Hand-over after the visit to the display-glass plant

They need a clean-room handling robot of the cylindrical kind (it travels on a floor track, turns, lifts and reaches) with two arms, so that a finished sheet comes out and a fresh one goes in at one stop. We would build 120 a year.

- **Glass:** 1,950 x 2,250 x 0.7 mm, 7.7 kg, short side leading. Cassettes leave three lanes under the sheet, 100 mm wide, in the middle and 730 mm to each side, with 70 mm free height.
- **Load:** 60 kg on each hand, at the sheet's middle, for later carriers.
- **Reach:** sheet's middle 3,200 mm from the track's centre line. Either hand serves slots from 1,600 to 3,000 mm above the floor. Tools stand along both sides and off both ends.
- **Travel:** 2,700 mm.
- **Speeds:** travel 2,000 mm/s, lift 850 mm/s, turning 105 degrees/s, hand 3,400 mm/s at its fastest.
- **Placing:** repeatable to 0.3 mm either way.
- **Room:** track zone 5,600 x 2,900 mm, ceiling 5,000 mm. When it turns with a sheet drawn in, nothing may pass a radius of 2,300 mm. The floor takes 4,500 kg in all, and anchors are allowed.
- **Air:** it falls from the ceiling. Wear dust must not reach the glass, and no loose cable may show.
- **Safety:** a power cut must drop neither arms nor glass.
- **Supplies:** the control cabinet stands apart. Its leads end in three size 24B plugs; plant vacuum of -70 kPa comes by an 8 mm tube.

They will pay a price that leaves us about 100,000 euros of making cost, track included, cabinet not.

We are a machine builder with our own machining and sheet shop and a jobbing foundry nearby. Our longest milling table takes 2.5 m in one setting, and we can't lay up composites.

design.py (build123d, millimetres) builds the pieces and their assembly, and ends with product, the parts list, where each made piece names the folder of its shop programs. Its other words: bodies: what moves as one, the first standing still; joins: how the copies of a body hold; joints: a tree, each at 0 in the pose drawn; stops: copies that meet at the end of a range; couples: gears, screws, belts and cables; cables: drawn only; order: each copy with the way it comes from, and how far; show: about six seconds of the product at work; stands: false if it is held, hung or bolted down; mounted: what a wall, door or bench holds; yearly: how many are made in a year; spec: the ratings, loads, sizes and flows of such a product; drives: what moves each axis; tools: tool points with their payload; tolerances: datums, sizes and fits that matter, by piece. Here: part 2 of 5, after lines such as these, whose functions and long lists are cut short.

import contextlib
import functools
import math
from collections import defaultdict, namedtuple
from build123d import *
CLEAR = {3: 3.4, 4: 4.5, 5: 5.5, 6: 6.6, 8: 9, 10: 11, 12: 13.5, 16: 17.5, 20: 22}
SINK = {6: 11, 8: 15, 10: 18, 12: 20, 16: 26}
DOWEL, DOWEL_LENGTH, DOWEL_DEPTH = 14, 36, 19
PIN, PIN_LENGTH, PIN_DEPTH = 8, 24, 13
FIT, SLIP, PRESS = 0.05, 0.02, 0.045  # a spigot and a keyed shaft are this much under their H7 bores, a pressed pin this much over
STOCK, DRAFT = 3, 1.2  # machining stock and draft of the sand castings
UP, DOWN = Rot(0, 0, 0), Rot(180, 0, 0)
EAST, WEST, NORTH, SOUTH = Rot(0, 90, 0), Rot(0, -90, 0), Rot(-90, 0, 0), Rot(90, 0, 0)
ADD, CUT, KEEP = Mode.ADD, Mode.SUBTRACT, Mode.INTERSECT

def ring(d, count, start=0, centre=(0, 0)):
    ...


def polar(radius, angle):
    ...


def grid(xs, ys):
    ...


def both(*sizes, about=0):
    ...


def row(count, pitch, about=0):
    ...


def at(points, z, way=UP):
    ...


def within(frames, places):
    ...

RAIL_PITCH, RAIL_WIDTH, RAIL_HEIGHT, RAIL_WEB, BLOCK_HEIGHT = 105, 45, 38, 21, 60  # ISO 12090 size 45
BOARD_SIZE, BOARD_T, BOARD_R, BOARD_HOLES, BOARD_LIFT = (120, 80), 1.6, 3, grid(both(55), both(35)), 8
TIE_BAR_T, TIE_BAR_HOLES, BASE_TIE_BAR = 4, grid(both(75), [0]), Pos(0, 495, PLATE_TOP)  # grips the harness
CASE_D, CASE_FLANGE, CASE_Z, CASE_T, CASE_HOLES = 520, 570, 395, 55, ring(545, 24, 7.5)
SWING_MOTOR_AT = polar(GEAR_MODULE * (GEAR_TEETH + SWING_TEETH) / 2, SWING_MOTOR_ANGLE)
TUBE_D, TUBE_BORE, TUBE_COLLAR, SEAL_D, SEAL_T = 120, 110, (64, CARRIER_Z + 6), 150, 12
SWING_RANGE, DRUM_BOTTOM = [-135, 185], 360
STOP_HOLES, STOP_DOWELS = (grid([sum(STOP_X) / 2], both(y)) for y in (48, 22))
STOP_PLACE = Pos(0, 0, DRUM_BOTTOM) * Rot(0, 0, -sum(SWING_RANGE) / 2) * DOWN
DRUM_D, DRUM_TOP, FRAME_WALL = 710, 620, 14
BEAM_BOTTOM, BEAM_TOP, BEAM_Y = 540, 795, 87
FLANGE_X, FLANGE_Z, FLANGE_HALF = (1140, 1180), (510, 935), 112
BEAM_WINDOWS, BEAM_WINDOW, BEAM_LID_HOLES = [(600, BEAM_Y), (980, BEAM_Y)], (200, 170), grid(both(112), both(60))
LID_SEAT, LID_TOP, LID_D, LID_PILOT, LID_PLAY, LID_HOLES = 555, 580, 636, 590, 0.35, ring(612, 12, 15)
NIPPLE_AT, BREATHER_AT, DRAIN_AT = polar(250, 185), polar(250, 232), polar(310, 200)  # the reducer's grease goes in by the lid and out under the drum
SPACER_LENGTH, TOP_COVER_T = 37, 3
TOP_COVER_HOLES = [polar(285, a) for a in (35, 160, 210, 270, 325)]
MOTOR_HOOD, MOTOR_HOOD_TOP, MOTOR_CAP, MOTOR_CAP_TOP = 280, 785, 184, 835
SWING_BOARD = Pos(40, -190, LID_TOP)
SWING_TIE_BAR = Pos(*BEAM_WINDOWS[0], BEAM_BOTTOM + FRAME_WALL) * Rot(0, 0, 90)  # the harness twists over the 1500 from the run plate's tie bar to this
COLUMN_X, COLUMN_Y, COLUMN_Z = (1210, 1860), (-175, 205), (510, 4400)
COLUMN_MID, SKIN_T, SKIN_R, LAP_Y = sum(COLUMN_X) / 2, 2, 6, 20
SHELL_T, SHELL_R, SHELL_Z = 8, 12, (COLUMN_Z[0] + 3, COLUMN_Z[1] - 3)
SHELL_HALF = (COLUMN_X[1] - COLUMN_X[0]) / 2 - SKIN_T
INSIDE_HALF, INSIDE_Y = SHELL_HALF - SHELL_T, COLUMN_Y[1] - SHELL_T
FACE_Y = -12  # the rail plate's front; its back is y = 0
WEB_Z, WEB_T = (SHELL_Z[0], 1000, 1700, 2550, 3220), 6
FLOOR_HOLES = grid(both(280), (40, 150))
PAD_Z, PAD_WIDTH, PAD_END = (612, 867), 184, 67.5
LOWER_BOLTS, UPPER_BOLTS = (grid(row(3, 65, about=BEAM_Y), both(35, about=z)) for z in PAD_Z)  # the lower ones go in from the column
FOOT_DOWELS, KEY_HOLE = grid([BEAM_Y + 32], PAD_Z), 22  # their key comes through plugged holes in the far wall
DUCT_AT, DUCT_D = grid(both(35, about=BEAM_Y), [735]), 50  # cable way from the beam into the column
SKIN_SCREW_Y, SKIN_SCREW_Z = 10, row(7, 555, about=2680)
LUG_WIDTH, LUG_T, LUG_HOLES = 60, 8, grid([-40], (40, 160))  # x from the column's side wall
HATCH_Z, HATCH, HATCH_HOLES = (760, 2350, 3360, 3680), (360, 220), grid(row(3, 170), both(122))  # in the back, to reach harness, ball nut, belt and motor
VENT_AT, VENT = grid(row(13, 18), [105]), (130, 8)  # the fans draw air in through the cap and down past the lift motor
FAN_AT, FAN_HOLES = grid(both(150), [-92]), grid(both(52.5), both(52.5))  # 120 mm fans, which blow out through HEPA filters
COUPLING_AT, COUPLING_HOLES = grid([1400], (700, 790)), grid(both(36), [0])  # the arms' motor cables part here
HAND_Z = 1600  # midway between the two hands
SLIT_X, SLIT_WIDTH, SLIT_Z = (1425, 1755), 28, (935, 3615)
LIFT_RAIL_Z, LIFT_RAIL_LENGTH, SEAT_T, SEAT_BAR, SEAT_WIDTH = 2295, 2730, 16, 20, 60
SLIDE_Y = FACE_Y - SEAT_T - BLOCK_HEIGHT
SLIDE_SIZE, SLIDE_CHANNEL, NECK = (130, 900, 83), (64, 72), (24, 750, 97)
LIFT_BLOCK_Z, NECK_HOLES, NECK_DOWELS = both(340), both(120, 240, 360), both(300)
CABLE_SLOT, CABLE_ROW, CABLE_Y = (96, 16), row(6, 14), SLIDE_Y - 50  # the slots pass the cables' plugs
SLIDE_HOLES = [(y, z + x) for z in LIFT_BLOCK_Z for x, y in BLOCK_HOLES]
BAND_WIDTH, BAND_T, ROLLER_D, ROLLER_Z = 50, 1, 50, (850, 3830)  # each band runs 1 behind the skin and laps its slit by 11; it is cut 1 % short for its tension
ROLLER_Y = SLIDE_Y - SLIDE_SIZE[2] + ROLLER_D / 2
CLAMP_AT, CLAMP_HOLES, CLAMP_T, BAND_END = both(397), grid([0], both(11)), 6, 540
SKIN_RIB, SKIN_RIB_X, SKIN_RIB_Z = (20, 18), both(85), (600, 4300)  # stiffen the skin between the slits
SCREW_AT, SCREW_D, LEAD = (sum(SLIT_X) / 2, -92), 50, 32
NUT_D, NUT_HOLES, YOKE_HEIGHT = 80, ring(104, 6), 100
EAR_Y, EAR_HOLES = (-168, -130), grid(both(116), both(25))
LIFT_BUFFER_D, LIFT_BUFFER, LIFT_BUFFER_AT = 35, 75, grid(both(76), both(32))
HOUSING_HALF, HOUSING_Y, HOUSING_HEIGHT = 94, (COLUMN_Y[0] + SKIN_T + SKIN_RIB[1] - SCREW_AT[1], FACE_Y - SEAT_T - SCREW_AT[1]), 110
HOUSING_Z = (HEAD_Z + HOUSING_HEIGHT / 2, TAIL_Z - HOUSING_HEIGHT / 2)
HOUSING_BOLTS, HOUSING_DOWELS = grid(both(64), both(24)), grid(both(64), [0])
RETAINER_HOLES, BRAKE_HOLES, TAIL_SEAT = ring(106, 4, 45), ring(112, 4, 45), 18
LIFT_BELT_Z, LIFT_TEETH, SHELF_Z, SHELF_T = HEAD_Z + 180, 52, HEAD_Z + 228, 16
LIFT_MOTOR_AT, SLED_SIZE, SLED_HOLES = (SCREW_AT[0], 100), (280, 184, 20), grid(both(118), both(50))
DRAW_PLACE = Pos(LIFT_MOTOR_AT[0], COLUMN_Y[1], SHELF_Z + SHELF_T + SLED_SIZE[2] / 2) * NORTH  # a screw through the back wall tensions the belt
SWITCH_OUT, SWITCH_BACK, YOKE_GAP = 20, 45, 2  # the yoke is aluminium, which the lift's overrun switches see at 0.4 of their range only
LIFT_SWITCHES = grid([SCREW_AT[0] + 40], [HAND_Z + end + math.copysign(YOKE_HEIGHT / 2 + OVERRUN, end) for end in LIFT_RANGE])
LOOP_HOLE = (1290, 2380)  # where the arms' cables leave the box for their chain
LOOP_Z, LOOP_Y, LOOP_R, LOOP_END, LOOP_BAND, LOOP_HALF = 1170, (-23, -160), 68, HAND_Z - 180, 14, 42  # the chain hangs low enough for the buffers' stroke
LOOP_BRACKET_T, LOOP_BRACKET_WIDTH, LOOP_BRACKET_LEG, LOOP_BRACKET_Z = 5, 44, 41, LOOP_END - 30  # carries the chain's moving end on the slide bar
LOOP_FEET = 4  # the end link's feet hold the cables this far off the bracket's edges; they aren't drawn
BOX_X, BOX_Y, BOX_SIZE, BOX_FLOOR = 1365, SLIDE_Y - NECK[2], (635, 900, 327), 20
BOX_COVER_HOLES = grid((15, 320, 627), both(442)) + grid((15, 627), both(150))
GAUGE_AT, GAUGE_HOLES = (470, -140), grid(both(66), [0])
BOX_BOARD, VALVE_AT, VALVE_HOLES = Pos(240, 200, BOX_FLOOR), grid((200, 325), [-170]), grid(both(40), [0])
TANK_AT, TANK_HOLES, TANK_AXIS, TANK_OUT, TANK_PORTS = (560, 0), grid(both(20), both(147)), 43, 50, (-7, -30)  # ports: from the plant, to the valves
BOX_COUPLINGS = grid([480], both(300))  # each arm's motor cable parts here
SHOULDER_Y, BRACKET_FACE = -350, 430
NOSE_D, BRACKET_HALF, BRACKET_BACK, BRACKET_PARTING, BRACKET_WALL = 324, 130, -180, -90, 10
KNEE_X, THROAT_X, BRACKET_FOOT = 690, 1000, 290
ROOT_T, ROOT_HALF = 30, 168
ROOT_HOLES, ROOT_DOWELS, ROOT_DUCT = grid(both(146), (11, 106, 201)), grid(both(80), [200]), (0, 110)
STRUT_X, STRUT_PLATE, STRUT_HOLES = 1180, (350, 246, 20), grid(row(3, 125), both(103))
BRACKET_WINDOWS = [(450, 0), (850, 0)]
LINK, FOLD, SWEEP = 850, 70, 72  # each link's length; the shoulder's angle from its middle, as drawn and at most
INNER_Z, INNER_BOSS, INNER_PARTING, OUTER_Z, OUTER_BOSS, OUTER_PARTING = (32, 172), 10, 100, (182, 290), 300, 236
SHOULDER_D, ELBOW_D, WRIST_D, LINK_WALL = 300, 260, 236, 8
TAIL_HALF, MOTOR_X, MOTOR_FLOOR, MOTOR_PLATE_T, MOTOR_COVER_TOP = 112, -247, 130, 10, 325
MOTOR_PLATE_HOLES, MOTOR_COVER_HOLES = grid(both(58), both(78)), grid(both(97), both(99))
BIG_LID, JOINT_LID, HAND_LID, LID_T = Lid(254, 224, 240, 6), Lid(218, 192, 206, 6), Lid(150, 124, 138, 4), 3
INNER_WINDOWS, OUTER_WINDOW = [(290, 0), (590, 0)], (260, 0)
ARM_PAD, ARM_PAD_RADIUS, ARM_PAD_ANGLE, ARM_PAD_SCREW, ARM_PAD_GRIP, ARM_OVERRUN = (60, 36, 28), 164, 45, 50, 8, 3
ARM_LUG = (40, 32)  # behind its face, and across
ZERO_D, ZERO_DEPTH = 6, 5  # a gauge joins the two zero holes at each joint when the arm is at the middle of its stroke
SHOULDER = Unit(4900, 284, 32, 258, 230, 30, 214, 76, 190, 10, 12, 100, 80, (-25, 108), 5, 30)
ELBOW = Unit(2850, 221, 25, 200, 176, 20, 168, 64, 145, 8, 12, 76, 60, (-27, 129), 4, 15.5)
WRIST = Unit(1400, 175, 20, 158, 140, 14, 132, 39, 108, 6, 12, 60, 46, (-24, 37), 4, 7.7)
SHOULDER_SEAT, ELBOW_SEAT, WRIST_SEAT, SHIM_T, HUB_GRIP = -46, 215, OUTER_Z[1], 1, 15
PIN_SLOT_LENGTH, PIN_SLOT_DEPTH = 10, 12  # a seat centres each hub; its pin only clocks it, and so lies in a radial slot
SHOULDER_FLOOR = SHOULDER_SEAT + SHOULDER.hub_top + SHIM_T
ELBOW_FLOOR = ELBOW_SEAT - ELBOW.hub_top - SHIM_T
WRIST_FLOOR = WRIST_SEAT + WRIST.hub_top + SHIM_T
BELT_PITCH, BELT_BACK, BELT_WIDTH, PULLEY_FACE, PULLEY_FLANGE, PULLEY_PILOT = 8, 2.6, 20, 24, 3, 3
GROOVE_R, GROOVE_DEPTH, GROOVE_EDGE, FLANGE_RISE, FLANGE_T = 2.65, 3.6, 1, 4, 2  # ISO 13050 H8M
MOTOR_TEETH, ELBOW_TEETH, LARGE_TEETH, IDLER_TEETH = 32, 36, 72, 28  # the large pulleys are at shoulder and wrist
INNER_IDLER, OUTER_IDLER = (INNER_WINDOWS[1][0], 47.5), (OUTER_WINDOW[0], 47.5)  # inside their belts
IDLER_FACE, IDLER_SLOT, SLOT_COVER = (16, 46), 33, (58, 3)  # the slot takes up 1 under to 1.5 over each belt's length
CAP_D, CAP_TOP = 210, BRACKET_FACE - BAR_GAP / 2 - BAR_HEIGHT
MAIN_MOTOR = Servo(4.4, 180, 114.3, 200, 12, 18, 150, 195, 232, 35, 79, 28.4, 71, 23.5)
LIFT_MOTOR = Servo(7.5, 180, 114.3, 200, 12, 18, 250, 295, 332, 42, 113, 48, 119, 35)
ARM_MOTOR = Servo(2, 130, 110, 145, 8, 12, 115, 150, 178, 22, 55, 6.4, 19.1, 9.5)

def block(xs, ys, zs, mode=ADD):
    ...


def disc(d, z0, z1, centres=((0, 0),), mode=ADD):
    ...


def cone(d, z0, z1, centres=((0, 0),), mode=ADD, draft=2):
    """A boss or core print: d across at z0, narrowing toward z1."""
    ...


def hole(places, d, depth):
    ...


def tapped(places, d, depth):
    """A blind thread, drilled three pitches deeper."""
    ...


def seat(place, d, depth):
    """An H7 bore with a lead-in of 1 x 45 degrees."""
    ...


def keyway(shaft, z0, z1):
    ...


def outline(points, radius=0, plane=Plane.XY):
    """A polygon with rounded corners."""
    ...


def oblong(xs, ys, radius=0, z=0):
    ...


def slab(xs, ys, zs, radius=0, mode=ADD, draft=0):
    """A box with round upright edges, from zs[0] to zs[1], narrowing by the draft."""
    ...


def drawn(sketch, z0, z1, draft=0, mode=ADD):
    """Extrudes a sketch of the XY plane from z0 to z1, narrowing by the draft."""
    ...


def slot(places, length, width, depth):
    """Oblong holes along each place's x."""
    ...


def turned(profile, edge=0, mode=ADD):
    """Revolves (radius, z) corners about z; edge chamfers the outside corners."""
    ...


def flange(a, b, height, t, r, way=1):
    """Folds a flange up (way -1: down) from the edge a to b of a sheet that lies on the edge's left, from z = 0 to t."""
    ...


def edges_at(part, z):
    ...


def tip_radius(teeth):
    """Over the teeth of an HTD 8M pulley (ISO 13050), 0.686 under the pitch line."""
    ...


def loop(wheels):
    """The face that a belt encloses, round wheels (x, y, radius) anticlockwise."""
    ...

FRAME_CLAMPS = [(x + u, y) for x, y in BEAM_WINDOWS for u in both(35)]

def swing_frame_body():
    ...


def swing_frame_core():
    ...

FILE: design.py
def make_swing_frame():
    with BuildPart() as part:
        add(swing_frame_body())
        add(swing_frame_core(), mode=CUT)
        block((FLANGE_X[1], 2000), both(500), (0, 1000), CUT)
        block((FLANGE_X[0] - 30, FLANGE_X[0]), both(500), (BEAM_TOP + 8, 1000), CUT)
        disc(LID_D + 8, LID_SEAT, LID_SEAT + 5, mode=CUT)
        disc(CASE_FLANGE + 18, CASE_Z, CASE_Z + 5, mode=CUT)
        seat(Pos(0, 0, LID_SEAT), LID_PILOT, 30)
        seat(Pos(0, 0, CASE_Z), CASE_D, 40)
        hole(at(LID_HOLES, LID_SEAT), 8, 30)
        hole(at(CASE_HOLES, CASE_Z), 12, 40)
        hole(within([STOP_PLACE], at(STOP_HOLES, 0)) + at([DRAIN_AT], DRUM_BOTTOM, DOWN), 16, 36)
        hole(within([STOP_PLACE], at(STOP_DOWELS, 0)), DOWEL, DOWEL_DEPTH)
        hole(within([SWING_TIE_BAR], at(TIE_BAR_HOLES, 0)), 5, FRAME_WALL + 1)
        hole(at(FRAME_CLAMPS, BEAM_BOTTOM, DOWN), CLEAR[10], FRAME_WALL + 1)
        hole(within(at(BEAM_WINDOWS, BEAM_TOP), at(BEAM_LID_HOLES, 0)), 5, FRAME_WALL + 1)
        face = lambda points: [Pos(FLANGE_X[1], y, z) * EAST for y, z in points]
        hole(face(UPPER_BOLTS), CLEAR[16], 41)
        hole(face(LOWER_BOLTS), 16, 41)
        hole(face(DUCT_AT), DUCT_D, 41)
        hole(face(FOOT_DOWELS), DOWEL, DOWEL_DEPTH)
    return part.part


def make_beam_lid():
    with BuildPart() as part:
        slab(both(BEAM_WINDOW[0] / 2 + 22), both(BEAM_WINDOW[1] / 2 + 12), (0, 2), 16)
        hole(at(BEAM_LID_HOLES, 2), CLEAR[5], 2)
    return part.part


def make_gear_lid():
    """Closes the reducer's grease room, on liquid gasket, and carries the swing motor."""
    t, pilot = LID_TOP - LID_SEAT, (LID_PILOT - LID_PLAY) / 2
    with BuildPart() as part:
        disc(LID_D, LID_SEAT, LID_TOP)
        turned([(0, LID_SEAT - 5), (pilot, LID_SEAT - 5), (pilot, LID_SEAT + 2), (0, LID_SEAT + 2)], 1)
        seat(Pos(0, 0, LID_TOP), SEAL_D, SEAL_T)
        disc(TUBE_D + 6, LID_SEAT - 5, LID_TOP, mode=CUT)
        seat(Pos(*SWING_MOTOR_AT, LID_TOP), MAIN_MOTOR.pilot, t + 5)
        hole(at(ring(MAIN_MOTOR.circle, 4, 45, SWING_MOTOR_AT), LID_TOP), 12, t + 5)
        hole(at(LID_HOLES, LID_TOP), CLEAR[8], t + 5)
        tapped(at(TOP_COVER_HOLES, LID_TOP), 6, 14)
        tapped(within([SWING_BOARD], at(BOARD_HOLES, 0)), 3, 9)
        hole(at([NIPPLE_AT, BREATHER_AT], LID_TOP), 6, t + 5)
    return part.part


def make_drum_cover():
    x, y = SWING_MOTOR_AT
    with BuildPart() as part:
        disc(DRUM_D - 40, 0, TOP_COVER_T)
        slab(both(125, about=x), (y - 100, y + 98), (0, TOP_COVER_T), 40, CUT)
        hole(at(TOP_COVER_HOLES, TOP_COVER_T), CLEAR[6], TOP_COVER_T)
        hole(at([(x + u, y + v) for u, v in MOTOR_HOOD_SCREWS], TOP_COVER_T), CLEAR[5], TOP_COVER_T)
    return part.part


MOTOR_HOOD_SCREWS = [(-75, -128), (75, -128), (0, 128)]


@functools.cache
def swing_motor_cover_core():
    wall = 5
    half, top, cap = MOTOR_HOOD / 2 - wall, MOTOR_HOOD_TOP - DRUM_TOP - wall, MOTOR_CAP_TOP - DRUM_TOP - wall
    with BuildPart() as part:
        slab(both(half), both(half), (-STOCK, top), 70 - wall, draft=1.5)
        cone(MOTOR_CAP - 2 * wall, top - 1, cap)
        fillet(edges_at(part, top) + edges_at(part, cap), 8)
        for x, y in MOTOR_HOOD_SCREWS:
            slab(both(12, about=x), both(22, about=y + math.copysign(10, y)), (top + wall, -STOCK), 10, CUT, DRAFT)
        slab(both(half - 20), both(half - 20), (-STOCK, -50), 45, draft=2)
    return part.part


@functools.cache
def swing_motor_cover_body():
    half, top, cap = MOTOR_HOOD / 2, MOTOR_HOOD_TOP - DRUM_TOP, MOTOR_CAP_TOP - DRUM_TOP
    with BuildPart() as part:
        slab(both(half), both(half), (-STOCK, top), 70, draft=1.5)
        cone(MOTOR_CAP, top - 1, cap)
        fillet([e for e in edges_at(part, top) if not e.is_closed] + edges_at(part, cap), 13)
        fillet([e for e in edges_at(part, top) if e.is_closed], 3)
    return part.part


def make_swing_motor_cover():
    with BuildPart() as part:
        add(swing_motor_cover_body())
        add(swing_motor_cover_core(), mode=CUT)
        block(both(MOTOR_HOOD), both(MOTOR_HOOD), (-10, 0), CUT)
        tapped(at(MOTOR_HOOD_SCREWS, 0, DOWN), 5, 13)
    return part.part


# Column; its plates lie flat, with y upward

SKIN_SCREWS = [Pos(x, SKIN_SCREW_Y, z) * side for x, side in zip(COLUMN_X, (WEST, EAST)) for z in SKIN_SCREW_Z]
RIB_SCREW_Z = row(7, 585, about=sum(SKIN_RIB_Z) / 2)
RIB_SCREWS, HOUSING_SCREWS = ([Pos(SCREW_AT[0] + x, COLUMN_Y[0], z) * SOUTH for x, z in grid(SKIN_RIB_X, zs)] for zs in (RIB_SCREW_Z, HOUSING_Z))
KEY_HOLES = [Pos(COLUMN_MID + SHELL_HALF, y, z) * EAST for y, z in LOWER_BOLTS]
SHELL_PLACE = Pos(COLUMN_MID, COLUMN_Y[1], 0) * SOUTH
SKIN_PLACE = Pos(COLUMN_MID, COLUMN_Y[0], 0) * Rot(90, 180, 0)


def make_column_shell():
    x = SHELL_HALF - SHELL_T - SHELL_R
    local = SHELL_PLACE.inverse()
    with BuildPart() as part:
        block(both(x), SHELL_Z, (0, SHELL_T))
        flange((x, SHELL_Z[0]), (x, SHELL_Z[1]), COLUMN_Y[1] - FACE_Y, SHELL_T, SHELL_R)
        flange((-x, SHELL_Z[1]), (-x, SHELL_Z[0]), COLUMN_Y[1] - FACE_Y, SHELL_T, SHELL_R)
        hole(within([local], SKIN_SCREWS), 5, SKIN_T + SHELL_T)
        hole([local * Pos(COLUMN_X[0], y, z) * WEST for y, z in DUCT_AT], DUCT_D, SKIN_T + SHELL_T)
        hole([local * Pos(COLUMN_X[0], y, z) * WEST for y, z in LOWER_BOLTS], CLEAR[16], SKIN_T + SHELL_T)
        hole(within([local], KEY_HOLES), KEY_HOLE, SHELL_T)
        hole([local * DRAW_PLACE], CLEAR[10], SHELL_T)
        for z in HATCH_Z:
            slab(both(HATCH[0] / 2), both(HATCH[1] / 2, about=z), (0, SHELL_T), 30, CUT)
        hole(within(at(grid([0], HATCH_Z), SHELL_T), at(HATCH_HOLES, 0)), 5, SHELL_T)
    return part.part


def make_column_hatch():
    with BuildPart() as part:
        slab(both(HATCH[0] / 2 + 22), both(HATCH[1] / 2 + 22), (0, SKIN_T), 16)
        hole(at(HATCH_HOLES, SKIN_T), CLEAR[5], SKIN_T)
    return part.part


def make_rail_plate():
    t, (x, _) = -FACE_Y, SCREW_AT
    with BuildPart() as part:
        block(both(INSIDE_HALF, about=COLUMN_MID), SHELL_Z, (0, t))
        for z in (760, 1550, 1950, 2350, 2900):
            slab(both(90, about=x), both(125, about=z), (0, t), 50, CUT)
        slab(both(95, about=x), both(55, about=LIFT_BELT_Z + 5), (0, t), 20, CUT)
        slab(both(50, about=LOOP_HOLE[0]), both(50, about=LOOP_HOLE[1]), (0, t), 20, CUT)
        hole(within(at(COUPLING_AT, t, Rot(0, 0, 90)), at(COUPLING_HOLES, 0)), 4, t)
        hole(at(LIFT_SWITCHES, t), 18, t)
    return part.part


WEB_CORNER = SHELL_R + 2
CAP_HOLES = [(COLUMN_MID + way * (INSIDE_HALF + x), y) for way in (-1, 1) for x, y in LUG_HOLES]


def web_outline():
    x, cut = INSIDE_HALF, WEB_CORNER
    return outline([(-x, 0), (x, 0), (x, INSIDE_Y - cut), (x - cut, INSIDE_Y), (cut - x, INSIDE_Y), (-x, INSIDE_Y - cut)])


def make_column_web():
    with BuildPart() as part:
        extrude(web_outline(), amount=WEB_T)
        slab((-255, -60), (35, 160), (0, WEB_T), 30, CUT)
        slab((60, 255), (35, 160), (0, WEB_T), 30, CUT)
        hole(at(FLOOR_HOLES, WEB_T), 6, WEB_T)
    return part.part


def make_motor_shelf():
    centre = (LIFT_MOTOR_AT[0] - COLUMN_MID, LIFT_MOTOR_AT[1])
    with BuildPart() as part:
        extrude(web_outline(), amount=SHELF_T)
        slot(at([centre], SHELF_T, Rot(0, 0, 90)), 152, 146, SHELF_T)
        hole(within(at([centre], SHELF_T), at(SLED_HOLES, 0)), 12, SHELF_T)
        slab((-255, -90), (35, 160), (0, SHELF_T), 30, CUT)
    return part.part


def make_motor_sled():
    """Carries the lift motor, and slides on the shelf to tension the belt."""
    wide, long, t = SLED_SIZE
    with BuildPart() as part:
        slab(both(wide / 2), both(long / 2), (0, t), 8)
        disc(LIFT_MOTOR.pilot + 0.5, 0, t, mode=CUT)
        hole(at(motor_holes(LIFT_MOTOR), t), LIFT_MOTOR.screw, t)
        slot(at(SLED_HOLES, t, Rot(0, 0, 90)), 25, 15, t)
        tapped([Pos(0, long / 2, t / 2) * NORTH], 10, 24)
    return part.part


def make_switch_lug():
    with BuildPart() as part:
        block(both(20), (-22, SHELF_Z - LIFT_BELT_Z), (-LUG_T, 0))
        hole(HERE, 18, LUG_T)
    return part.part


def make_cap_lug():
    with BuildPart() as part:
        drawn(outline([(0, 0), (0, INSIDE_Y - WEB_CORNER), (-WEB_CORNER, INSIDE_Y), (-LUG_WIDTH, INSIDE_Y), (-LUG_WIDTH, 0)]), *both(LUG_T / 2))
        hole(at(LUG_HOLES, LUG_T / 2), 6, LUG_T)
    return part.part


PAD_T = COLUMN_X[0] + SKIN_T - FLANGE_X[1]


# The rails' seats, the housings' pads and the foot pad are milled and drilled on the welded column, which takes two settings on the mill
def make_foot_pad():
    """z = 0 on the face that bears on the beam."""
    spots = lambda points: at([(BEAM_Y - y, z) for y, z in points], 0)
    with BuildPart() as part:
        block(both(PAD_WIDTH / 2), (PAD_Z[0] - PAD_END, PAD_Z[1] + PAD_END), (-PAD_T, 0))
        hole(spots(UPPER_BOLTS), 16, PAD_T)
        hole(spots(LOWER_BOLTS), CLEAR[16], PAD_T)
        hole(spots(DUCT_AT), DUCT_D, PAD_T)
        hole(spots(FOOT_DOWELS), DOWEL, DOWEL_DEPTH)
    return part.part


def make_rail_seat():
    """In two lengths for each rail, which bears on its shoulder"""
    with BuildPart() as part:
        block(both(LIFT_RAIL_LENGTH / 4), both(SEAT_WIDTH / 2), (0, SEAT_BAR))
        block(both(LIFT_RAIL_LENGTH), (-SEAT_WIDTH, RAIL_WIDTH / 2), (SEAT_T, SEAT_BAR), CUT)
        hole(at(grid(row(13, RAIL_PITCH), [0]), SEAT_T), 12, SEAT_T)
    return part.part


def make_housing_pad():
    with BuildPart() as part:
        block(both(HOUSING_HALF), both(HOUSING_HEIGHT / 2), (0, SEAT_T))
        hole(at(HOUSING_BOLTS, SEAT_T), 12, SEAT_T)
        hole(at(HOUSING_DOWELS, SEAT_T), DOWEL, SEAT_T)
    return part.part


def make_roller_post():
    with BuildPart() as part:
        block((0, 20), (ROLLER_Y - 15, FACE_Y), both(20))
        hole([Pos(0, ROLLER_Y, 0) * WEST], 10, 20)
    return part.part


AXLE_D, AXLE_LENGTH = 12, 60


def make_band_roller():
    """Crowned, so that the band runs in its middle."""
    r, half, bore = ROLLER_D / 2, AXLE_LENGTH / 2 - 0.3, AXLE_D / 2 + 0.1
    with BuildPart() as part:
        turned([(bore, -half), (r - 0.5, -half), (r, -half / 3), (r, half / 3), (r - 0.5, half), (bore, half)], 0.5)
    return part.part


def make_column_skin():
    """Covers rails and screw; the slide bars' necks run in its two slits."""
    t, x = SKIN_T, SHELL_HALF - SKIN_R
    zs, local = (COLUMN_Z[0], SHELL_Z[1]), SKIN_PLACE.inverse()
    with BuildPart() as part:
        block(both(x), zs, (0, t))
        flange((x, zs[0]), (x, zs[1]), LAP_Y - COLUMN_Y[0], t, SKIN_R)
        flange((-x, zs[1]), (-x, zs[0]), LAP_Y - COLUMN_Y[0], t, SKIN_R)
        block((x, x + 10), (zs[0], FLANGE_Z[1] + 15), (FACE_Y - COLUMN_Y[0], 300), CUT)
        block((-x - 10, -x), (zs[0], PAD_Z[0] + PAD_END), (FACE_Y - COLUMN_Y[0], 300), CUT)
        slot(at(grid([COLUMN_MID - s for s in SLIT_X], [sum(SLIT_Z) / 2]), t, Rot(0, 0, 90)), SLIT_Z[1] - SLIT_Z[0] + SLIT_WIDTH, SLIT_WIDTH, t)
        hole(within([local], SKIN_SCREWS + RIB_SCREWS + HOUSING_SCREWS), CLEAR[6], t)
    return part.part


def make_skin_rib():
    wide, deep = SKIN_RIB
    with BuildPart() as part:
        block(both(wide / 2), SKIN_RIB_Z, (-deep, 0))
        hole(at(grid([0], RIB_SCREW_Z), 0), 5, deep)
        hole(at(grid([0], HOUSING_Z), 0), CLEAR[6], deep)
    return part.part


def make_column_floor():
    with BuildPart() as part:
        slab(both(SHELL_HALF - 0.5), (COLUMN_Y[0] + SKIN_T + 0.5, COLUMN_Y[1]), (0, 3), 6)
        hole(at(FLOOR_HOLES, 3), CLEAR[6], 3)
        disc(114, 0, 3, FAN_AT, CUT)
        hole(within(at(FAN_AT, 3), at(FAN_HOLES, 0)), CLEAR[4], 3)
    return part.part


def make_column_cap():
    with BuildPart() as part:
        slab(COLUMN_X, COLUMN_Y, (0, 3), SKIN_R + SKIN_T)
        hole(at(CAP_HOLES, 3), CLEAR[6], 3)
        slot(within([Pos(SCREW_AT[0], 0, 3)], at(VENT_AT, 0, Rot(0, 0, 90))), *VENT, 3)
    return part.part


def on_wall(points, y):
    return [Pos(x, y, z) * SOUTH for x, z in points]


def housing_block():
    """About the screw's axis and its own middle; it is dowelled to its pad, and the skin's ribs lie on its front."""
    front, back = HOUSING_Y
    block(both(HOUSING_HALF), HOUSING_Y, both(HOUSING_HEIGHT / 2))
    hole(on_wall(HOUSING_BOLTS, front), CLEAR[12], back - front)
    hole([Pos(x, back, z) * NORTH for x, z in HOUSING_DOWELS], DOWEL, DOWEL_LENGTH - SEAT_T + 1)
    tapped(on_wall(grid(SKIN_RIB_X, [0]), front), 5, 12)


def make_head_housing():
    """Hangs the ball screw on a pair of 40 x 90 x 20 angular contact bearings."""
    top = HOUSING_HEIGHT / 2
    with BuildPart() as part:
        housing_block()
        seat(Pos(0, 0, top), 90, 40)
        disc(74, -top, top, mode=CUT)
        tapped(at(RETAINER_HOLES, top), 6, 14)
        tapped(at(LIFT_BUFFER_AT, -top, DOWN), 8, 16)
    return part.part


def make_bearing_retainer():
    with BuildPart() as part:
        slab(both(50), both(50), (0, 8), 10)
        disc(74, 0, 8, mode=CUT)
        hole(at(RETAINER_HOLES, 8), CLEAR[6], 8)
    return part.part


def make_tail_housing():
    """The screw's foot runs in a 6205 bearing, which has room to sink as the screw warms; the brake hangs underneath."""
    top = HOUSING_HEIGHT / 2
    with BuildPart() as part:
        housing_block()
        seat(Pos(0, 0, top), 52, TAIL_SEAT)
        disc(44, -top, top, mode=CUT)
        tapped(at(LIFT_BUFFER_AT, top), 8, 16)
        tapped(at(BRAKE_HOLES, -top, DOWN), 8, 16)
    return part.part


# Lift carriage

SLIDE_GRIP, EAR_GRIP = 50, 25
EAR_SEAT = SLIDE_Y - EAR_Y[1]
YOKE_HALF, YOKE_EAR = (SLIT_X[1] - SLIT_X[0] - SLIDE_SIZE[0]) / 2 - 1, 127
YOKE_BACK = FACE_Y - SWITCH_OUT - YOKE_GAP - SCREW_AT[1]
LOOP_BRACKET = Pos(-SLIDE_SIZE[0] / 2, LOOP_BRACKET_Z - HAND_Z, SLIDE_Y - LOOP_Y[1] - LOOP_BAND / 2 - LOOP_FEET) * DOWN  # on the slide bar's outer side
LOOP_BRACKET_SCREWS = [Pos(0, y, LOOP_BRACKET_LEG - 12) * WEST for y in both(12)]


def make_slide_bar():
    """Rides on two blocks, with its neck in the slit; the seal band's ends lie on its front, and the band runs back through its channel. The yoke is on +x."""
    (wide, long, high), (gap, deep), (neck, neck_long, top) = SLIDE_SIZE, SLIDE_CHANNEL, NECK
    with BuildPart() as part:
        block(both(wide / 2), both(long / 2), (0, high))
        slab(both(neck / 2), both(neck_long / 2), (high, top), 8)
        block(both(gap / 2), both(long), (0, deep), CUT)
        slab((gap / 2 - 1, wide), both(YOKE_HEIGHT / 2), (EAR_SEAT, top), 6.5, CUT)
        hole(at(SLIDE_HOLES, high), CLEAR[12], high)
        hole(at(SLIDE_HOLES, high), SINK[12], high - SLIDE_GRIP)
        hole(at(grid([0], NECK_HOLES), top), 12, top - deep)
        hole(at(grid([0], NECK_DOWELS), top), DOWEL, DOWEL_DEPTH)
        slot([Pos(0, 0, top) * Rot(0, 0, 90)], *CABLE_SLOT, top - deep)
        slot([Pos(-wide / 2, 0, SLIDE_Y - CABLE_Y) * WEST * Rot(0, 0, 90)], *CABLE_SLOT, wide / 2)
        hole(within(at(grid([0], CLAMP_AT), high), at(CLAMP_HOLES, 0)), 5, high - deep)
        tapped(at([(SCREW_AT[0] + x - SLIT_X[0], z) for x, z in EAR_HOLES if x < 0], EAR_SEAT), 12, 28)
        tapped(within([LOOP_BRACKET], LOOP_BRACKET_SCREWS), 5, 14)
    return part.part


def make_chain_bracket():
    """x = 0 on the slide bar's side; the lift chain's end link is screwed to its z = 0."""
    t, half, middle = LOOP_BRACKET_T, LOOP_BRACKET_WIDTH / 2, LOOP_HOLE[0] - SLIT_X[0] + SLIDE_SIZE[0] / 2
    with BuildPart() as part:
        block((middle - LOOP_HALF - 12, -2 * t), both(half), (0, t))
        flange((-2 * t, -half), (-2 * t, half), LOOP_BRACKET_LEG, t, t)
        hole(within(LOOP_BRACKET_SCREWS, [Pos(0, 0, t)]), CLEAR[5], t)
        hole(at(grid(both(LOOP_HALF, about=middle), [0]), t), CLEAR[5], t)
    return part.part


def make_band_clamp():
    """Runs in the slit; its screws are reached through the lift carriage."""
    with BuildPart() as part:
        slab(both(NECK[0] / 2 - 1), both(20), (0, CLAMP_T), 3)
        hole(at(CLAMP_HOLES, CLAMP_T), CLEAR[5], CLAMP_T)
    return part.part


def make_nut_yoke():
    """About the screw's axis; it rests on the ball nut's flange, and its ears lie in the slide bars' notches."""
    front, step = (y - SCREW_AT[1] for y in EAR_Y)
    high = YOKE_HEIGHT / 2 - FIT / 2
    with BuildPart() as part:
        block(both(YOKE_HALF), (front, YOKE_BACK), both(high))
        block(both(YOKE_EAR), (front, step), both(high))
        for x in SKIN_RIB_X:
            block(both(SKIN_RIB[0] / 2 + 3, about=x), (front, HOUSING_Y[0] + 3), both(high), CUT)
        seat(Pos(0, 0, -high) * DOWN, NUT_D, YOKE_HEIGHT)
        tapped(at(NUT_HOLES, -high, DOWN), 10, 24)
        hole(on_wall(EAR_HOLES, front), CLEAR[12], step - front)
        hole(on_wall(EAR_HOLES, front), SINK[12] - 1, step - front - EAR_GRIP)
    return part.part


BOX_PLACE = Pos(BOX_X, BOX_Y, HAND_Z) * SOUTH
BRACKETS = [Pos(0, SHOULDER_Y, HAND_Z - BRACKET_FACE), Pos(0, SHOULDER_Y, HAND_Z + BRACKET_FACE) * DOWN]
BOX_BOLTS, BOX_DOWELS = grid([x - BOX_X for x in SLIT_X], NECK_HOLES), grid([SLIT_X[0] - BOX_X], NECK_DOWELS)


def on_root(points, x=BOX_X):
    return [Pos(x, y, z) * WEST for y, z in points]


@functools.cache
def lift_carriage_casting():
    long, high, deep = BOX_SIZE
    with BuildPart() as room:
        slab((30, long - 15), both(high / 2 - 15), (deep + STOCK, BOX_FLOOR), 30, draft=DRAFT)
        fillet(edges_at(room, BOX_FLOOR), 8)
    with BuildPart() as part:
        slab((-11, long + 6), both(high / 2 + 6), (-STOCK, deep + STOCK), 11, draft=DRAFT)
        add(room.part, mode=CUT)
    return part.part


def make_lift_carriage():
    long, high, deep = BOX_SIZE
    front = lambda points: within([BOX_PLACE.inverse() * b for b in BRACKETS], on_root(points))
    with BuildPart() as part:
        add(lift_carriage_casting())
        block((0, 2 * long), both(high), (0, deep), KEEP)
        tapped(front(ROOT_HOLES), 16, 22)
        hole(front(ROOT_DOWELS), DOWEL, 45)
        hole(front([ROOT_DUCT]), DUCT_D, 45)
        hole(at(BOX_BOLTS, BOX_FLOOR), CLEAR[12], BOX_FLOOR)
        hole(at(BOX_DOWELS, BOX_FLOOR), DOWEL, BOX_FLOOR)
        slot([Pos(SLIT_X[0] - BOX_X, 0, BOX_FLOOR) * Rot(0, 0, 90)], *CABLE_SLOT, BOX_FLOOR)
        hole(within(at(grid([x - BOX_X for x in SLIT_X], CLAMP_AT), BOX_FLOOR), at(CLAMP_HOLES, 0)), CLEAR[10], BOX_FLOOR)
        tapped(at(BOX_COVER_HOLES, deep), 5, 12)
        tapped(within([BOX_BOARD], at(BOARD_HOLES, 0)), 3, 9)
        tapped(within(at([TANK_AT], BOX_FLOOR), at(TANK_HOLES, 0)) + within(at(VALVE_AT, BOX_FLOOR), at(VALVE_HOLES, 0)) + within(at(BOX_COUPLINGS, BOX_FLOOR), at(COUPLING_HOLES, 0)), 4, 12)
    return part.part


def make_carriage_cover():
    long, high, _ = BOX_SIZE
    with BuildPart() as part:
        slab((1, long - 1), both(high / 2 - 1), (0, 3), 6)
        slab(both(56, about=GAUGE_AT[0]), both(24, about=GAUGE_AT[1]), (0, 3), 2, CUT)
        hole(within(at([GAUGE_AT], 3), at(GAUGE_HOLES, 0)), CLEAR[4], 3)
        hole(at(BOX_COVER_HOLES, 3), CLEAR[5], 3)
    return part.part

def bracket_plan(inset, end):
    nose, half = NOSE_D / 2 - inset, BRACKET_HALF - inset
    with BuildSketch() as sketch:
        add(loop([(0, 0, nose), (600, 0, half)]))
        with Locations((600, 0)):
            Rectangle(end - 600, 2 * half, align=(Align.MIN, Align.CENTER))
    return sketch.sketch


def stop_faces(angle, z):
    """The middles of two radial faces, so far to each side of +x; x points in behind each."""
    return [Pos(*polar(ARM_PAD_RADIUS, way * angle), z) * Rot(0, 0, way * (angle - 90)) for way in (-1, 1)]


BRACKET_LUGS, ARM_PADS = stop_faces(180 - SWEEP - ARM_OVERRUN - ARM_PAD_ANGLE, 0), stop_faces(ARM_PAD_ANGLE, INNER_Z[0])


def lid_holes(lid, centre=(0, 0)):
    return ring(lid.circle, lid.count, 180 / lid.count, centre)


@functools.cache
def bracket_body():
    end, foot = BOX_X + STOCK + 8, BRACKET_FOOT + STOCK
    with BuildPart() as part:
        drawn(bracket_plan(0, end), BRACKET_PARTING, foot, DRAFT)
        drawn(bracket_plan(0, end), BRACKET_PARTING, BRACKET_BACK, DRAFT)
        fillet(edges_at(part, BRACKET_BACK), 8)
        over = outline([(-300, 0), (KNEE_X, 0), (THROAT_X + 60, BRACKET_FOOT + 56), (-300, BRACKET_FOOT + 56)], 25, Plane.XZ)
        under = outline([(THROAT_X - 40, BRACKET_BACK - 10), (end + 40, BRACKET_BACK - 10), (end + 40, BRACKET_PARTING + 2)], 0, Plane.XZ)
        extrude(over, amount=NOSE_D, both=True, mode=CUT)
        extrude(under, amount=NOSE_D, both=True, mode=CUT)
        slab((BOX_X - ROOT_T - 9, end + 1), both(ROOT_HALF), (BRACKET_PARTING, foot), 12, draft=DRAFT)
        for face in BRACKET_LUGS:
            drawn(face * oblong((0, ARM_LUG[0]), both(ARM_LUG[1] / 2), 4), -1, ARM_PAD[2], DRAFT)
    return part.part


@functools.cache
def root_core():
    """Forms the root's face, and its back where the bolts' heads bear, without draft."""
    zs, back = (BRACKET_PARTING - 30, BRACKET_FOOT + 30), BOX_X - ROOT_T
    with BuildPart() as part:
        block((back - 40, BOX_X + 50), both(ROOT_HALF + 40), zs)
        block((back - 40, back), both(BRACKET_HALF + 1), zs, CUT)
        block((back, BOX_X + STOCK), both(ROOT_HALF + 1), zs, CUT)
    return part.part


@functools.cache
def bracket_core():
    wall, end = BRACKET_WALL, BOX_X - ROOT_T
    side = [(-300, BRACKET_BACK + wall), (THROAT_X, BRACKET_BACK + wall), (end, BRACKET_PARTING - 4), (end, BRACKET_FOOT - 25),
            (THROAT_X - 10, BRACKET_FOOT - 25), (KNEE_X + 4, -wall), (-300, -wall)]
    with BuildPart() as part:
        drawn(bracket_plan(wall, end + 20), BRACKET_PARTING, BRACKET_FOOT, DRAFT)
        drawn(bracket_plan(wall, end + 20), BRACKET_PARTING, BRACKET_BACK, DRAFT)
        extrude(outline(side, 8, Plane.XZ), amount=NOSE_D, both=True, mode=KEEP)
        disc(NOSE_D - 6, SHOULDER_SEAT - 25, 0, mode=CUT)
        disc(SHOULDER.back - 2 * STOCK, SHOULDER_SEAT - 26, SHOULDER_SEAT + STOCK)
        cone(SHOULDER.flange - 4, SHOULDER_SEAT + STOCK, 40)
        cone(JOINT_LID.opening, BRACKET_BACK + wall + 1, BRACKET_BACK - 35)
        cone(HAND_LID.opening, BRACKET_BACK + wall + 1, BRACKET_BACK - 35, BRACKET_WINDOWS)
        slab(both(110, about=STRUT_X), both(60), (BRACKET_FOOT - 26, BRACKET_FOOT + 40), 30, draft=2)
    return part.part


def make_bracket():
    with BuildPart() as part:
        add(bracket_body())
        add(bracket_core(), mode=CUT)
        add(root_core(), mode=CUT)
        block((-300, BOX_X), both(300), (-300, BRACKET_FOOT), KEEP)
        disc(SHOULDER.flange + 2, SHOULDER_SEAT, 0, mode=CUT)
        seat(Pos(0, 0, SHOULDER_SEAT), SHOULDER.back, 26)
        hole(at(flange_holes(SHOULDER), SHOULDER_SEAT), SHOULDER.screw, 26)
        zero_hole(0, -NOSE_D / 2, -15)
        hole(within(at([(STRUT_X, 0)], BRACKET_FOOT), at(STRUT_HOLES, 0)), 12, 26)
        lids = lid_holes(JOINT_LID) + [p for c in BRACKET_WINDOWS for p in lid_holes(HAND_LID, c)]
        hole(at(lids, BRACKET_BACK, DOWN), 4, BRACKET_WALL + 1)
        back = lambda points: [Pos(BOX_X, y, z) * EAST for y, z in points]
        hole(back(ROOT_HOLES), CLEAR[16], ROOT_T)
        hole(back(ROOT_DOWELS), DOWEL, DOWEL_DEPTH)
        hole(back([ROOT_DUCT]), DUCT_D, ROOT_T + 1)
    return part.part


STRUT_HALF, STRUT_TUBE = BRACKET_FACE - BRACKET_FOOT, (300, 150, 10)


def make_strut_plate():
    """z = 0 on the tube; its outer face is milled after welding."""
    long, wide, t = STRUT_PLATE
    with BuildPart() as part:
        slab(both(long / 2), both(wide / 2), (0, t - SHIM_T), 8)
        slab(both(100), both(45), (0, t), 30, CUT)
        hole(at(STRUT_HOLES, t), CLEAR[12], t)
    return part.part


def make_strut_shim():
    """Chosen to fill the gap, so that the strut doesn't spring the brackets."""
    long, wide, _ = STRUT_PLATE
    with BuildPart() as part:
        slab(both(long / 2), both(wide / 2), (0, SHIM_T), 8)
        hole(at(STRUT_HOLES, SHIM_T), CLEAR[12], SHIM_T)
    return part.part


def make_strut_tube():
    long, wide, wall = STRUT_TUBE
    zs = both(STRUT_HALF - STRUT_PLATE[2])
    with BuildPart() as part:
        slab(both(long / 2), both(wide / 2), zs, 1.5 * wall)
        slab(both(long / 2 - wall), both(wide / 2 - wall), zs, 0.5 * wall, CUT)
    return part.part


# Arms

def flange_holes(unit):
    return ring(unit.circle, unit.count, 180 / unit.count)


def hub_holes(unit, centre=(0, 0)):
    return ring(unit.hub_circle, unit.count, 180 / unit.count, centre)


def hub_pin(unit, centre=(0, 0)):
    """Clocks what the hub carries."""
    return ring(unit.hub_circle, 1, 0, centre)


def zero_hole(x, y, z):
    hole([Pos(x, y, z) * (NORTH if y > 0 else SOUTH)], ZERO_D, ZERO_DEPTH)


def shaft_holes(unit):
    return ring((unit.shaft + unit.bore) / 2, 4, 45)


def link_plan(near, far, halves, tail, inset):
    """Two round ends blended into a narrower, tapering body; the inner link has a tail for its motor."""
    a, b = (half - inset for half in halves)
    with BuildSketch() as sketch:
        add(outline([(0, -a), (LINK, -b), (LINK, b), (0, a)]))
        Circle(near / 2 - inset)
        with Locations((LINK, 0)):
            Circle(far / 2 - inset)
        if tail:
            add(oblong((MOTOR_X - TAIL_HALF + inset, 0), both(TAIL_HALF - inset), 22 - inset))
        fillet([v for v in sketch.vertices() if MOTOR_X < v.X < LINK and abs(v.Y) > 1], 120 + inset)
    return sketch.sketch


INNER_PLAN, OUTER_PLAN = (SHOULDER_D, ELBOW_D, (128, 112), True), (ELBOW_D, WRIST_D, (114, 108), False)
FAR = [(LINK, 0)]
LID_PAD = 14  # the wall round each opening is this thick


@functools.cache
def inner_link_body():
    bottom, top = INNER_Z[0], INNER_Z[1] + STOCK
    with BuildPart() as part:
        drawn(link_plan(*INNER_PLAN, 0), INNER_PARTING, top, DRAFT)
        drawn(link_plan(*INNER_PLAN, 0), INNER_PARTING, bottom, DRAFT)
        fillet(edges_at(part, bottom) + edges_at(part, top), 6)
        cone(SHOULDER_D - 18, bottom + 1, INNER_BOSS)
        cone(ELBOW_D - 18, bottom + 1, INNER_BOSS, FAR)
        fillet(edges_at(part, INNER_BOSS), 4)
        for pad, way in zip(ARM_PADS, (-1, 1)):
            lug = oblong((ARM_PAD[0], ARM_PAD[0] + ARM_LUG[0]), (way * ARM_PAD[1] / 2, -way * 2 * ARM_LUG[1]), 4)  # it runs into the boss
            drawn(Pos(0, 0, -bottom) * pad * lug, bottom, INNER_BOSS, DRAFT)
    return part.part


@functools.cache
def inner_link_core():
    bottom, top = INNER_Z
    with BuildPart() as part:
        drawn(link_plan(*INNER_PLAN, LINK_WALL + 1), bottom + LINK_WALL, top - LINK_WALL)
        fillet(edges_at(part, bottom + LINK_WALL) + edges_at(part, top - LINK_WALL), 4)
        block((-500, -140), both(200), (MOTOR_FLOOR - 14, top), CUT)
        disc(BIG_LID.d + 10, top - LID_PAD, top, mode=CUT)
        disc(HAND_LID.d + 10, top - LID_PAD, top, INNER_WINDOWS, CUT)
        disc(SHOULDER.hub + 24, bottom, SHOULDER_FLOOR + HUB_GRIP + STOCK, mode=CUT)
        disc(ELBOW.hub + 24, ELBOW_FLOOR - HUB_GRIP - STOCK, top, FAR, CUT)
        disc(JOINT_LID.d + 6, INNER_BOSS + LID_PAD, bottom + LINK_WALL + 5, FAR)
        cone(JOINT_LID.opening, INNER_BOSS + LID_PAD + 1, INNER_BOSS - 30, FAR)
        cone(BIG_LID.opening, top - LID_PAD - 1, top + 35)
        cone(HAND_LID.opening, top - LID_PAD - 1, top + 35, INNER_WINDOWS)
        disc(150, SHOULDER_FLOOR - STOCK, INNER_PARTING)
        cone(SHOULDER.hub - 2 * STOCK, SHOULDER_FLOOR - STOCK, INNER_BOSS - 30)
        disc(100, INNER_PARTING, ELBOW_FLOOR + STOCK, FAR)
        cone(ELBOW.hub - 2 * STOCK, ELBOW_FLOOR + STOCK, top + 35, FAR)
        disc(144, INNER_PARTING, MOTOR_FLOOR + STOCK, [(MOTOR_X, 0)])
        slab(both(95, about=MOTOR_X), both(92), (MOTOR_FLOOR + STOCK, top + 35), 30, draft=2)
        slab((MOTOR_X + 60, -100), both(42), (MOTOR_FLOOR + STOCK, top - LINK_WALL), 5)  # cable way to the motor
    return part.part


def lid_seat(lid, centre, z, way):
    """A recess for a flush lid, and the threads for its screws."""
    hole(at([centre], z, way), lid.d + 1, LID_T)
    hole(at(lid_holes(lid, centre), z, way), 4, LID_PAD + 1)


SHOULDER_SLOT, ELBOW_SLOT = at(hub_pin(SHOULDER), SHOULDER_FLOOR, DOWN) + at(hub_pin(ELBOW, FAR[0]), ELBOW_FLOOR)


def make_inner_link():
    bottom, top = INNER_Z
    with BuildPart() as part:
        add(inner_link_body())
        add(inner_link_core(), mode=CUT)
        block((-500, 2 * LINK), both(200), (top, top + 10), CUT)
        slab(both(98, about=MOTOR_X), both(95), (MOTOR_FLOOR, top), 30, CUT)
        seat(Pos(0, 0, INNER_BOSS) * DOWN, SHOULDER.hub, SHOULDER_FLOOR - INNER_BOSS)
        seat(Pos(LINK, 0, top), ELBOW.hub, top - ELBOW_FLOOR)
        for unit, centre, z, way in ((SHOULDER, (0, 0), SHOULDER_FLOOR + HUB_GRIP + STOCK, UP), (ELBOW, FAR[0], ELBOW_FLOOR - HUB_GRIP - STOCK, DOWN)):
            hole(at(hub_holes(unit, centre), z, way), CLEAR[unit.screw], HUB_GRIP + STOCK)
            hole(at(hub_holes(unit, centre), z, way), SINK[unit.screw], STOCK)
        slot([SHOULDER_SLOT, ELBOW_SLOT], PIN_SLOT_LENGTH, PIN, PIN_SLOT_DEPTH)
        zero_hole(0, SHOULDER_D / 2, bottom + 15)
        zero_hole(LINK, ELBOW_D / 2, top - 15)
        lid_seat(BIG_LID, (0, 0), top, UP)
        lid_seat(JOINT_LID, FAR[0], INNER_BOSS, DOWN)
        for centre in INNER_WINDOWS:
            lid_seat(HAND_LID, centre, top, UP)
        hole(within(at([(MOTOR_X, 0)], MOTOR_FLOOR), at(MOTOR_PLATE_HOLES, 0)), 6, 15)
        tapped(within(at([(MOTOR_X, 0)], top), at(MOTOR_COVER_HOLES, 0)), 5, 13)
        slot([Pos(*INNER_IDLER, bottom) * DOWN * Rot(0, 0, 90)], IDLER_SLOT, CLEAR[10], LINK_WALL + 1)
        hole(within(ARM_PADS, [Pos(ARM_PAD_SCREW, 0, 0) * DOWN]), 5, LINK_WALL + 1)
    return part.part


@functools.cache
def outer_link_body():
    bottom, top = OUTER_Z
    with BuildPart() as part:
        drawn(link_plan(*OUTER_PLAN, 0), OUTER_PARTING, top, DRAFT)
        drawn(link_plan(*OUTER_PLAN, 0), OUTER_PARTING, bottom, DRAFT)
        fillet(edges_at(part, top), 6)
        fillet(edges_at(part, bottom), 4)
        cone(ELBOW_D - 18, top - 1, OUTER_BOSS + STOCK)
        cone(CAP_D, top - 1, top + STOCK, FAR)
    return part.part


@functools.cache
def outer_link_core():
    bottom, top = OUTER_Z
    with BuildPart() as part:
        drawn(link_plan(*OUTER_PLAN, LINK_WALL), bottom + LINK_WALL, top - LINK_WALL)
        fillet(edges_at(part, bottom + LINK_WALL) + edges_at(part, top - LINK_WALL), 4)
        disc(ELBOW_D - 8, bottom, ELBOW_SEAT + ELBOW.back_t, mode=CUT)
        disc(WRIST_D - 8, bottom, bottom + LID_PAD, FAR, CUT)
        disc(HAND_LID.d + 10, bottom, bottom + LID_PAD, [OUTER_WINDOW], CUT)
        disc(WRIST.flange + 8, top - WRIST.back_t - 2, top, FAR, CUT)
        disc(JOINT_LID.d + 6, top - LINK_WALL - 5, OUTER_BOSS - LID_PAD)
        cone(JOINT_LID.opening, OUTER_BOSS - LID_PAD - 1, OUTER_BOSS + 35)
        disc(ELBOW.back - 2 * STOCK, ELBOW_SEAT - STOCK, OUTER_PARTING + 5)
        cone(ELBOW.flange - 4, ELBOW_SEAT - STOCK, bottom - 30)
        cone(JOINT_LID.opening + 2, bottom + LID_PAD + 1, bottom - 30, FAR)
        cone(HAND_LID.opening, bottom + LID_PAD + 1, bottom - 30, [OUTER_WINDOW])
        cone(WRIST.back - 2 * STOCK, top - WRIST.back_t - 3, top + 35, FAR)
    return part.part


def make_outer_link():
    bottom, top = OUTER_Z
    with BuildPart() as part:
        add(outer_link_body())
        add(outer_link_core(), mode=CUT)
        disc(ELBOW_D, OUTER_BOSS, OUTER_BOSS + STOCK, mode=CUT)
        disc(WRIST_D, top, top + STOCK, FAR, CUT)
        disc(ELBOW.flange + 2, bottom, ELBOW_SEAT, mode=CUT)
        seat(Pos(0, 0, ELBOW_SEAT) * DOWN, ELBOW.back, ELBOW.back_t + 1)
        hole(at(flange_holes(ELBOW), ELBOW_SEAT, DOWN), ELBOW.screw, ELBOW.back_t + 1)
        seat(Pos(LINK, 0, top), WRIST.back, WRIST.back_t + 3)
        hole(within(at(FAR, top), at(flange_holes(WRIST), 0)), WRIST.screw, WRIST.back_t + 3)
        zero_hole(0, -ELBOW_D / 2, bottom + 15)
        zero_hole(LINK, -WRIST_D / 2, top - 15)
        lid_seat(JOINT_LID, (0, 0), OUTER_BOSS, UP)
        lid_seat(JOINT_LID, FAR[0], bottom, DOWN)
        lid_seat(HAND_LID, OUTER_WINDOW, bottom, DOWN)
        slot([Pos(*OUTER_IDLER, top) * Rot(0, 0, 90)], IDLER_SLOT, CLEAR[10], LINK_WALL + 1)
    return part.part


def make_slot_cover():
    """A washer that shuts the idler's slot wherever the idler is set."""
    with BuildPart() as part:
        disc(SLOT_COVER[0], 0, SLOT_COVER[1])
        disc(CLEAR[10], 0, SLOT_COVER[1], mode=CUT)
    return part.part


def round_lid(lid):
    with BuildPart() as part:
        disc(lid.d, 0, LID_T)
        hole(at(lid_holes(lid), LID_T), CLEAR[4], LID_T)
    return part.part


def make_shoulder_lid():
    return round_lid(BIG_LID)


def make_joint_lid():
    return round_lid(JOINT_LID)


def make_hand_hole_lid():
    return round_lid(HAND_LID)


# A still tube on each joint's lid leads hoses and wires through the fast hollow shaft: d, wall, length, window, its height
Tube = namedtuple("Tube", "d wall length window window_z")
SHOULDER_TUBE, ELBOW_TUBE, WRIST_TUBE = Tube(70, 3, 300, 48, 60), Tube(50, 2, 258, 30, 24), Tube(40, 2, 150, 28, 30)


def cable_tube(tube):
    with BuildPart() as part:
        disc(tube.d, 0, tube.length)
        disc(tube.d - 2 * tube.wall, 0, tube.length, mode=CUT)
        hole([Pos(tube.d / 2, 0, tube.window_z) * EAST], tube.window, tube.d / 2)
    return part.part


def make_shoulder_tube():
    return cable_tube(SHOULDER_TUBE)


def make_elbow_tube():
    return cable_tube(ELBOW_TUBE)


def make_wrist_tube():
    return cable_tube(WRIST_TUBE)


def shim(unit):
    """Drawn flat; the fitter grinds a taper of some tenths on it to level the hand's path"""
    with BuildPart() as part:
        disc(unit.hub - 2, 0, SHIM_T)
        disc(unit.hub_circle - 24, 0, SHIM_T, mode=CUT)
        hole(at(hub_holes(unit), SHIM_T), CLEAR[unit.screw], SHIM_T)
        hole(at(hub_pin(unit), SHIM_T), CLEAR[PIN], SHIM_T)
    return part.part


def make_shoulder_shim():
    return shim(SHOULDER)


def make_elbow_shim():
    return shim(ELBOW)


def make_wrist_shim():
    return shim(WRIST)


SPIGOT_T, MOTOR_FLANGE_HOLES = PULLEY_PILOT - 0.2, ring(50, 4, 45)


def groove_centres(teeth):
    """Of the first groove's round bottom, on +x, and of the rounded edge on its +y side."""
    bottom, edge = tip_radius(teeth) - GROOVE_DEPTH + GROOVE_R, tip_radius(teeth) - GROOVE_EDGE
    return Vector(bottom, 0), Vector(polar(edge, math.degrees(math.acos((bottom ** 2 + edge ** 2 - (GROOVE_R + GROOVE_EDGE) ** 2) / (2 * bottom * edge)))))


def grooves(teeth, z0, z1):
    bottom, edge = groove_centres(teeth)
    flank, land = bottom + (edge - bottom).normalized() * GROOVE_R, edge + edge.normalized() * GROOVE_EDGE
    below = lambda spot: Vector(spot.X, -spot.Y)
    with BuildSketch(mode=Mode.PRIVATE) as groove:
        with BuildLine():
            RadiusArc(flank, land, -GROOVE_EDGE)
            Polyline(land, land * 1.1, below(land) * 1.1, below(land))
            RadiusArc(below(land), below(flank), -GROOVE_EDGE)
            ThreePointArc(below(flank), bottom - Vector(GROOVE_R, 0), flank)
        make_face()
    with BuildSketch(Plane.XY.offset(z0), mode=Mode.PRIVATE) as sketch:
        with PolarLocations(0, teeth):
            add(groove.sketch)
    extrude(sketch.sketch, amount=z1 - z0, dir=(0, 0, 1), mode=CUT)


def pulley_blank(teeth, bore, hub=0, spigot=0):
    """z = 0 in the belt's middle; the flange is above it, then perhaps a hub; a spigot is below it."""
    r, low, high = tip_radius(teeth), PULLEY_FACE / 2, PULLEY_FACE / 2 + PULLEY_FLANGE
    above = [(hub / 2, high), (hub / 2, high + 18), (bore / 2, high + 18)] if hub else [(bore / 2, high)]
    below = [(bore / 2, -low - SPIGOT_T), (spigot / 2, -low - SPIGOT_T), (spigot / 2, -low)] if spigot else [(bore / 2, -low)]
    turned([*below, (r, -low), (r, low), (r + FLANGE_RISE, low), (r + FLANGE_RISE, high), *above], 0.5)


def shaft_pulley(teeth, unit, toothed, spigot=0, windows=()):
    """Screwed to the end of a hollow shaft, which pilots in its flanged side; the belt goes on from the other."""
    low, top = -PULLEY_FACE / 2, PULLEY_FACE / 2 + PULLEY_FLANGE
    with BuildPart() as part:
        pulley_blank(teeth, unit.bore, spigot=spigot)
        seat(Pos(0, 0, top), unit.shaft, PULLEY_PILOT)
        if toothed:
            grooves(teeth, low, -low)
            if windows:
                disc(windows[0], low, top, ring(windows[1], 8, 22.5), CUT)
            hole(at(shaft_holes(unit), top), CLEAR[unit.pulley_screw], 2 * top)
    return part.part


def make_shoulder_pulley(toothed=True):
    """Two are stacked, one for each belt; the second one's flange closes the first."""
    return shaft_pulley(LARGE_TEETH, SHOULDER, toothed, SHOULDER.shaft - FIT, (24, 137))


def make_elbow_pulley(toothed=True):
    """One on each end of the elbow's shaft."""
    return shaft_pulley(ELBOW_TEETH, ELBOW, toothed)


def make_wrist_pulley(toothed=True):
    return shaft_pulley(LARGE_TEETH, WRIST, toothed, windows=(36, 122))


def loose_flange(teeth, bore, holes):
    """Closes a pulley's open side once its belt is on."""
    with BuildPart() as part:
        disc(round(2 * (tip_radius(teeth) + FLANGE_RISE)), 0, FLANGE_T)
        disc(bore, 0, FLANGE_T, mode=CUT)
        hole(at(holes, FLANGE_T), CLEAR[4], FLANGE_T)
    return part.part


def make_elbow_flange():
    return loose_flange(ELBOW_TEETH, ELBOW.bore - 2, shaft_holes(ELBOW))


def make_wrist_flange():
    return loose_flange(LARGE_TEETH, WRIST.bore - 2, shaft_holes(WRIST))


def make_motor_flange():
    return loose_flange(MOTOR_TEETH, 32, MOTOR_FLANGE_HOLES)


MOTOR_HUB_D, MOTOR_SET_Z = 48, 24


def make_motor_pulley(toothed=True):
    with BuildPart() as part:
        pulley_blank(MOTOR_TEETH, ARM_MOTOR.shaft, hub=MOTOR_HUB_D)
        if toothed:
            grooves(MOTOR_TEETH, -PULLEY_FACE / 2, PULLEY_FACE / 2)
            keyway(ARM_MOTOR.shaft, -PULLEY_FACE, 2 * PULLEY_FACE)
            hole([Pos(MOTOR_HUB_D / 2, 0, MOTOR_SET_Z) * EAST], 6, MOTOR_HUB_D / 2)
            tapped(at(MOTOR_FLANGE_HOLES, -PULLEY_FACE / 2, DOWN), 4, 12)
    return part.part


def make_motor_plate():
    with BuildPart() as part:
        slab(both(90), both(93), (0, MOTOR_PLATE_T), 30)
        disc(ARM_MOTOR.pilot + 0.5, 0, MOTOR_PLATE_T, mode=CUT)
        hole(at(ring(ARM_MOTOR.circle, 4, 45), MOTOR_PLATE_T), ARM_MOTOR.screw, MOTOR_PLATE_T)
        slot(at(MOTOR_PLATE_HOLES, MOTOR_PLATE_T), 16, 7.5, MOTOR_PLATE_T)
    return part.part


COVER_FLANGE_T = 6


@functools.cache
def arm_motor_cover_core():
    wall = 4
    half, top = TAIL_HALF - 6 - wall, MOTOR_COVER_TOP - INNER_Z[1] - wall
    with BuildPart() as part:
        slab(both(half), both(half), (-STOCK, top), 55 - wall, draft=1.5)
        fillet(edges_at(part, top), 6)
        slab(both(half - 12), both(half - 12), (-STOCK, -45), 40, draft=2)
    return part.part


@functools.cache
def arm_motor_cover_body():
    half, top = TAIL_HALF - 6, MOTOR_COVER_TOP - INNER_Z[1]
    with BuildPart() as part:
        slab(both(half), both(half), (-STOCK, top), 55, draft=1.5)
        fillet(edges_at(part, top), 10)
        slab(both(half + 3), both(half + 3), (-STOCK, COVER_FLANGE_T), 14, draft=2)
        fillet([e for e in edges_at(part, COVER_FLANGE_T) if max(map(abs, e.center())) < half and e.center().length < 1.3 * half], 2)
    return part.part


def make_arm_motor_cover():
    with BuildPart() as part:
        add(arm_motor_cover_body())
        add(arm_motor_cover_core(), mode=CUT)
        block(both(200), both(200), (-10, 0), CUT)
        hole(at(MOTOR_COVER_HOLES, COVER_FLANGE_T), CLEAR[5], COVER_FLANGE_T)
    return part.part


# Hands

WRIST_SLOT = Pos(*hub_pin(WRIST)[0], CAP_TOP - WRIST_FLOOR)
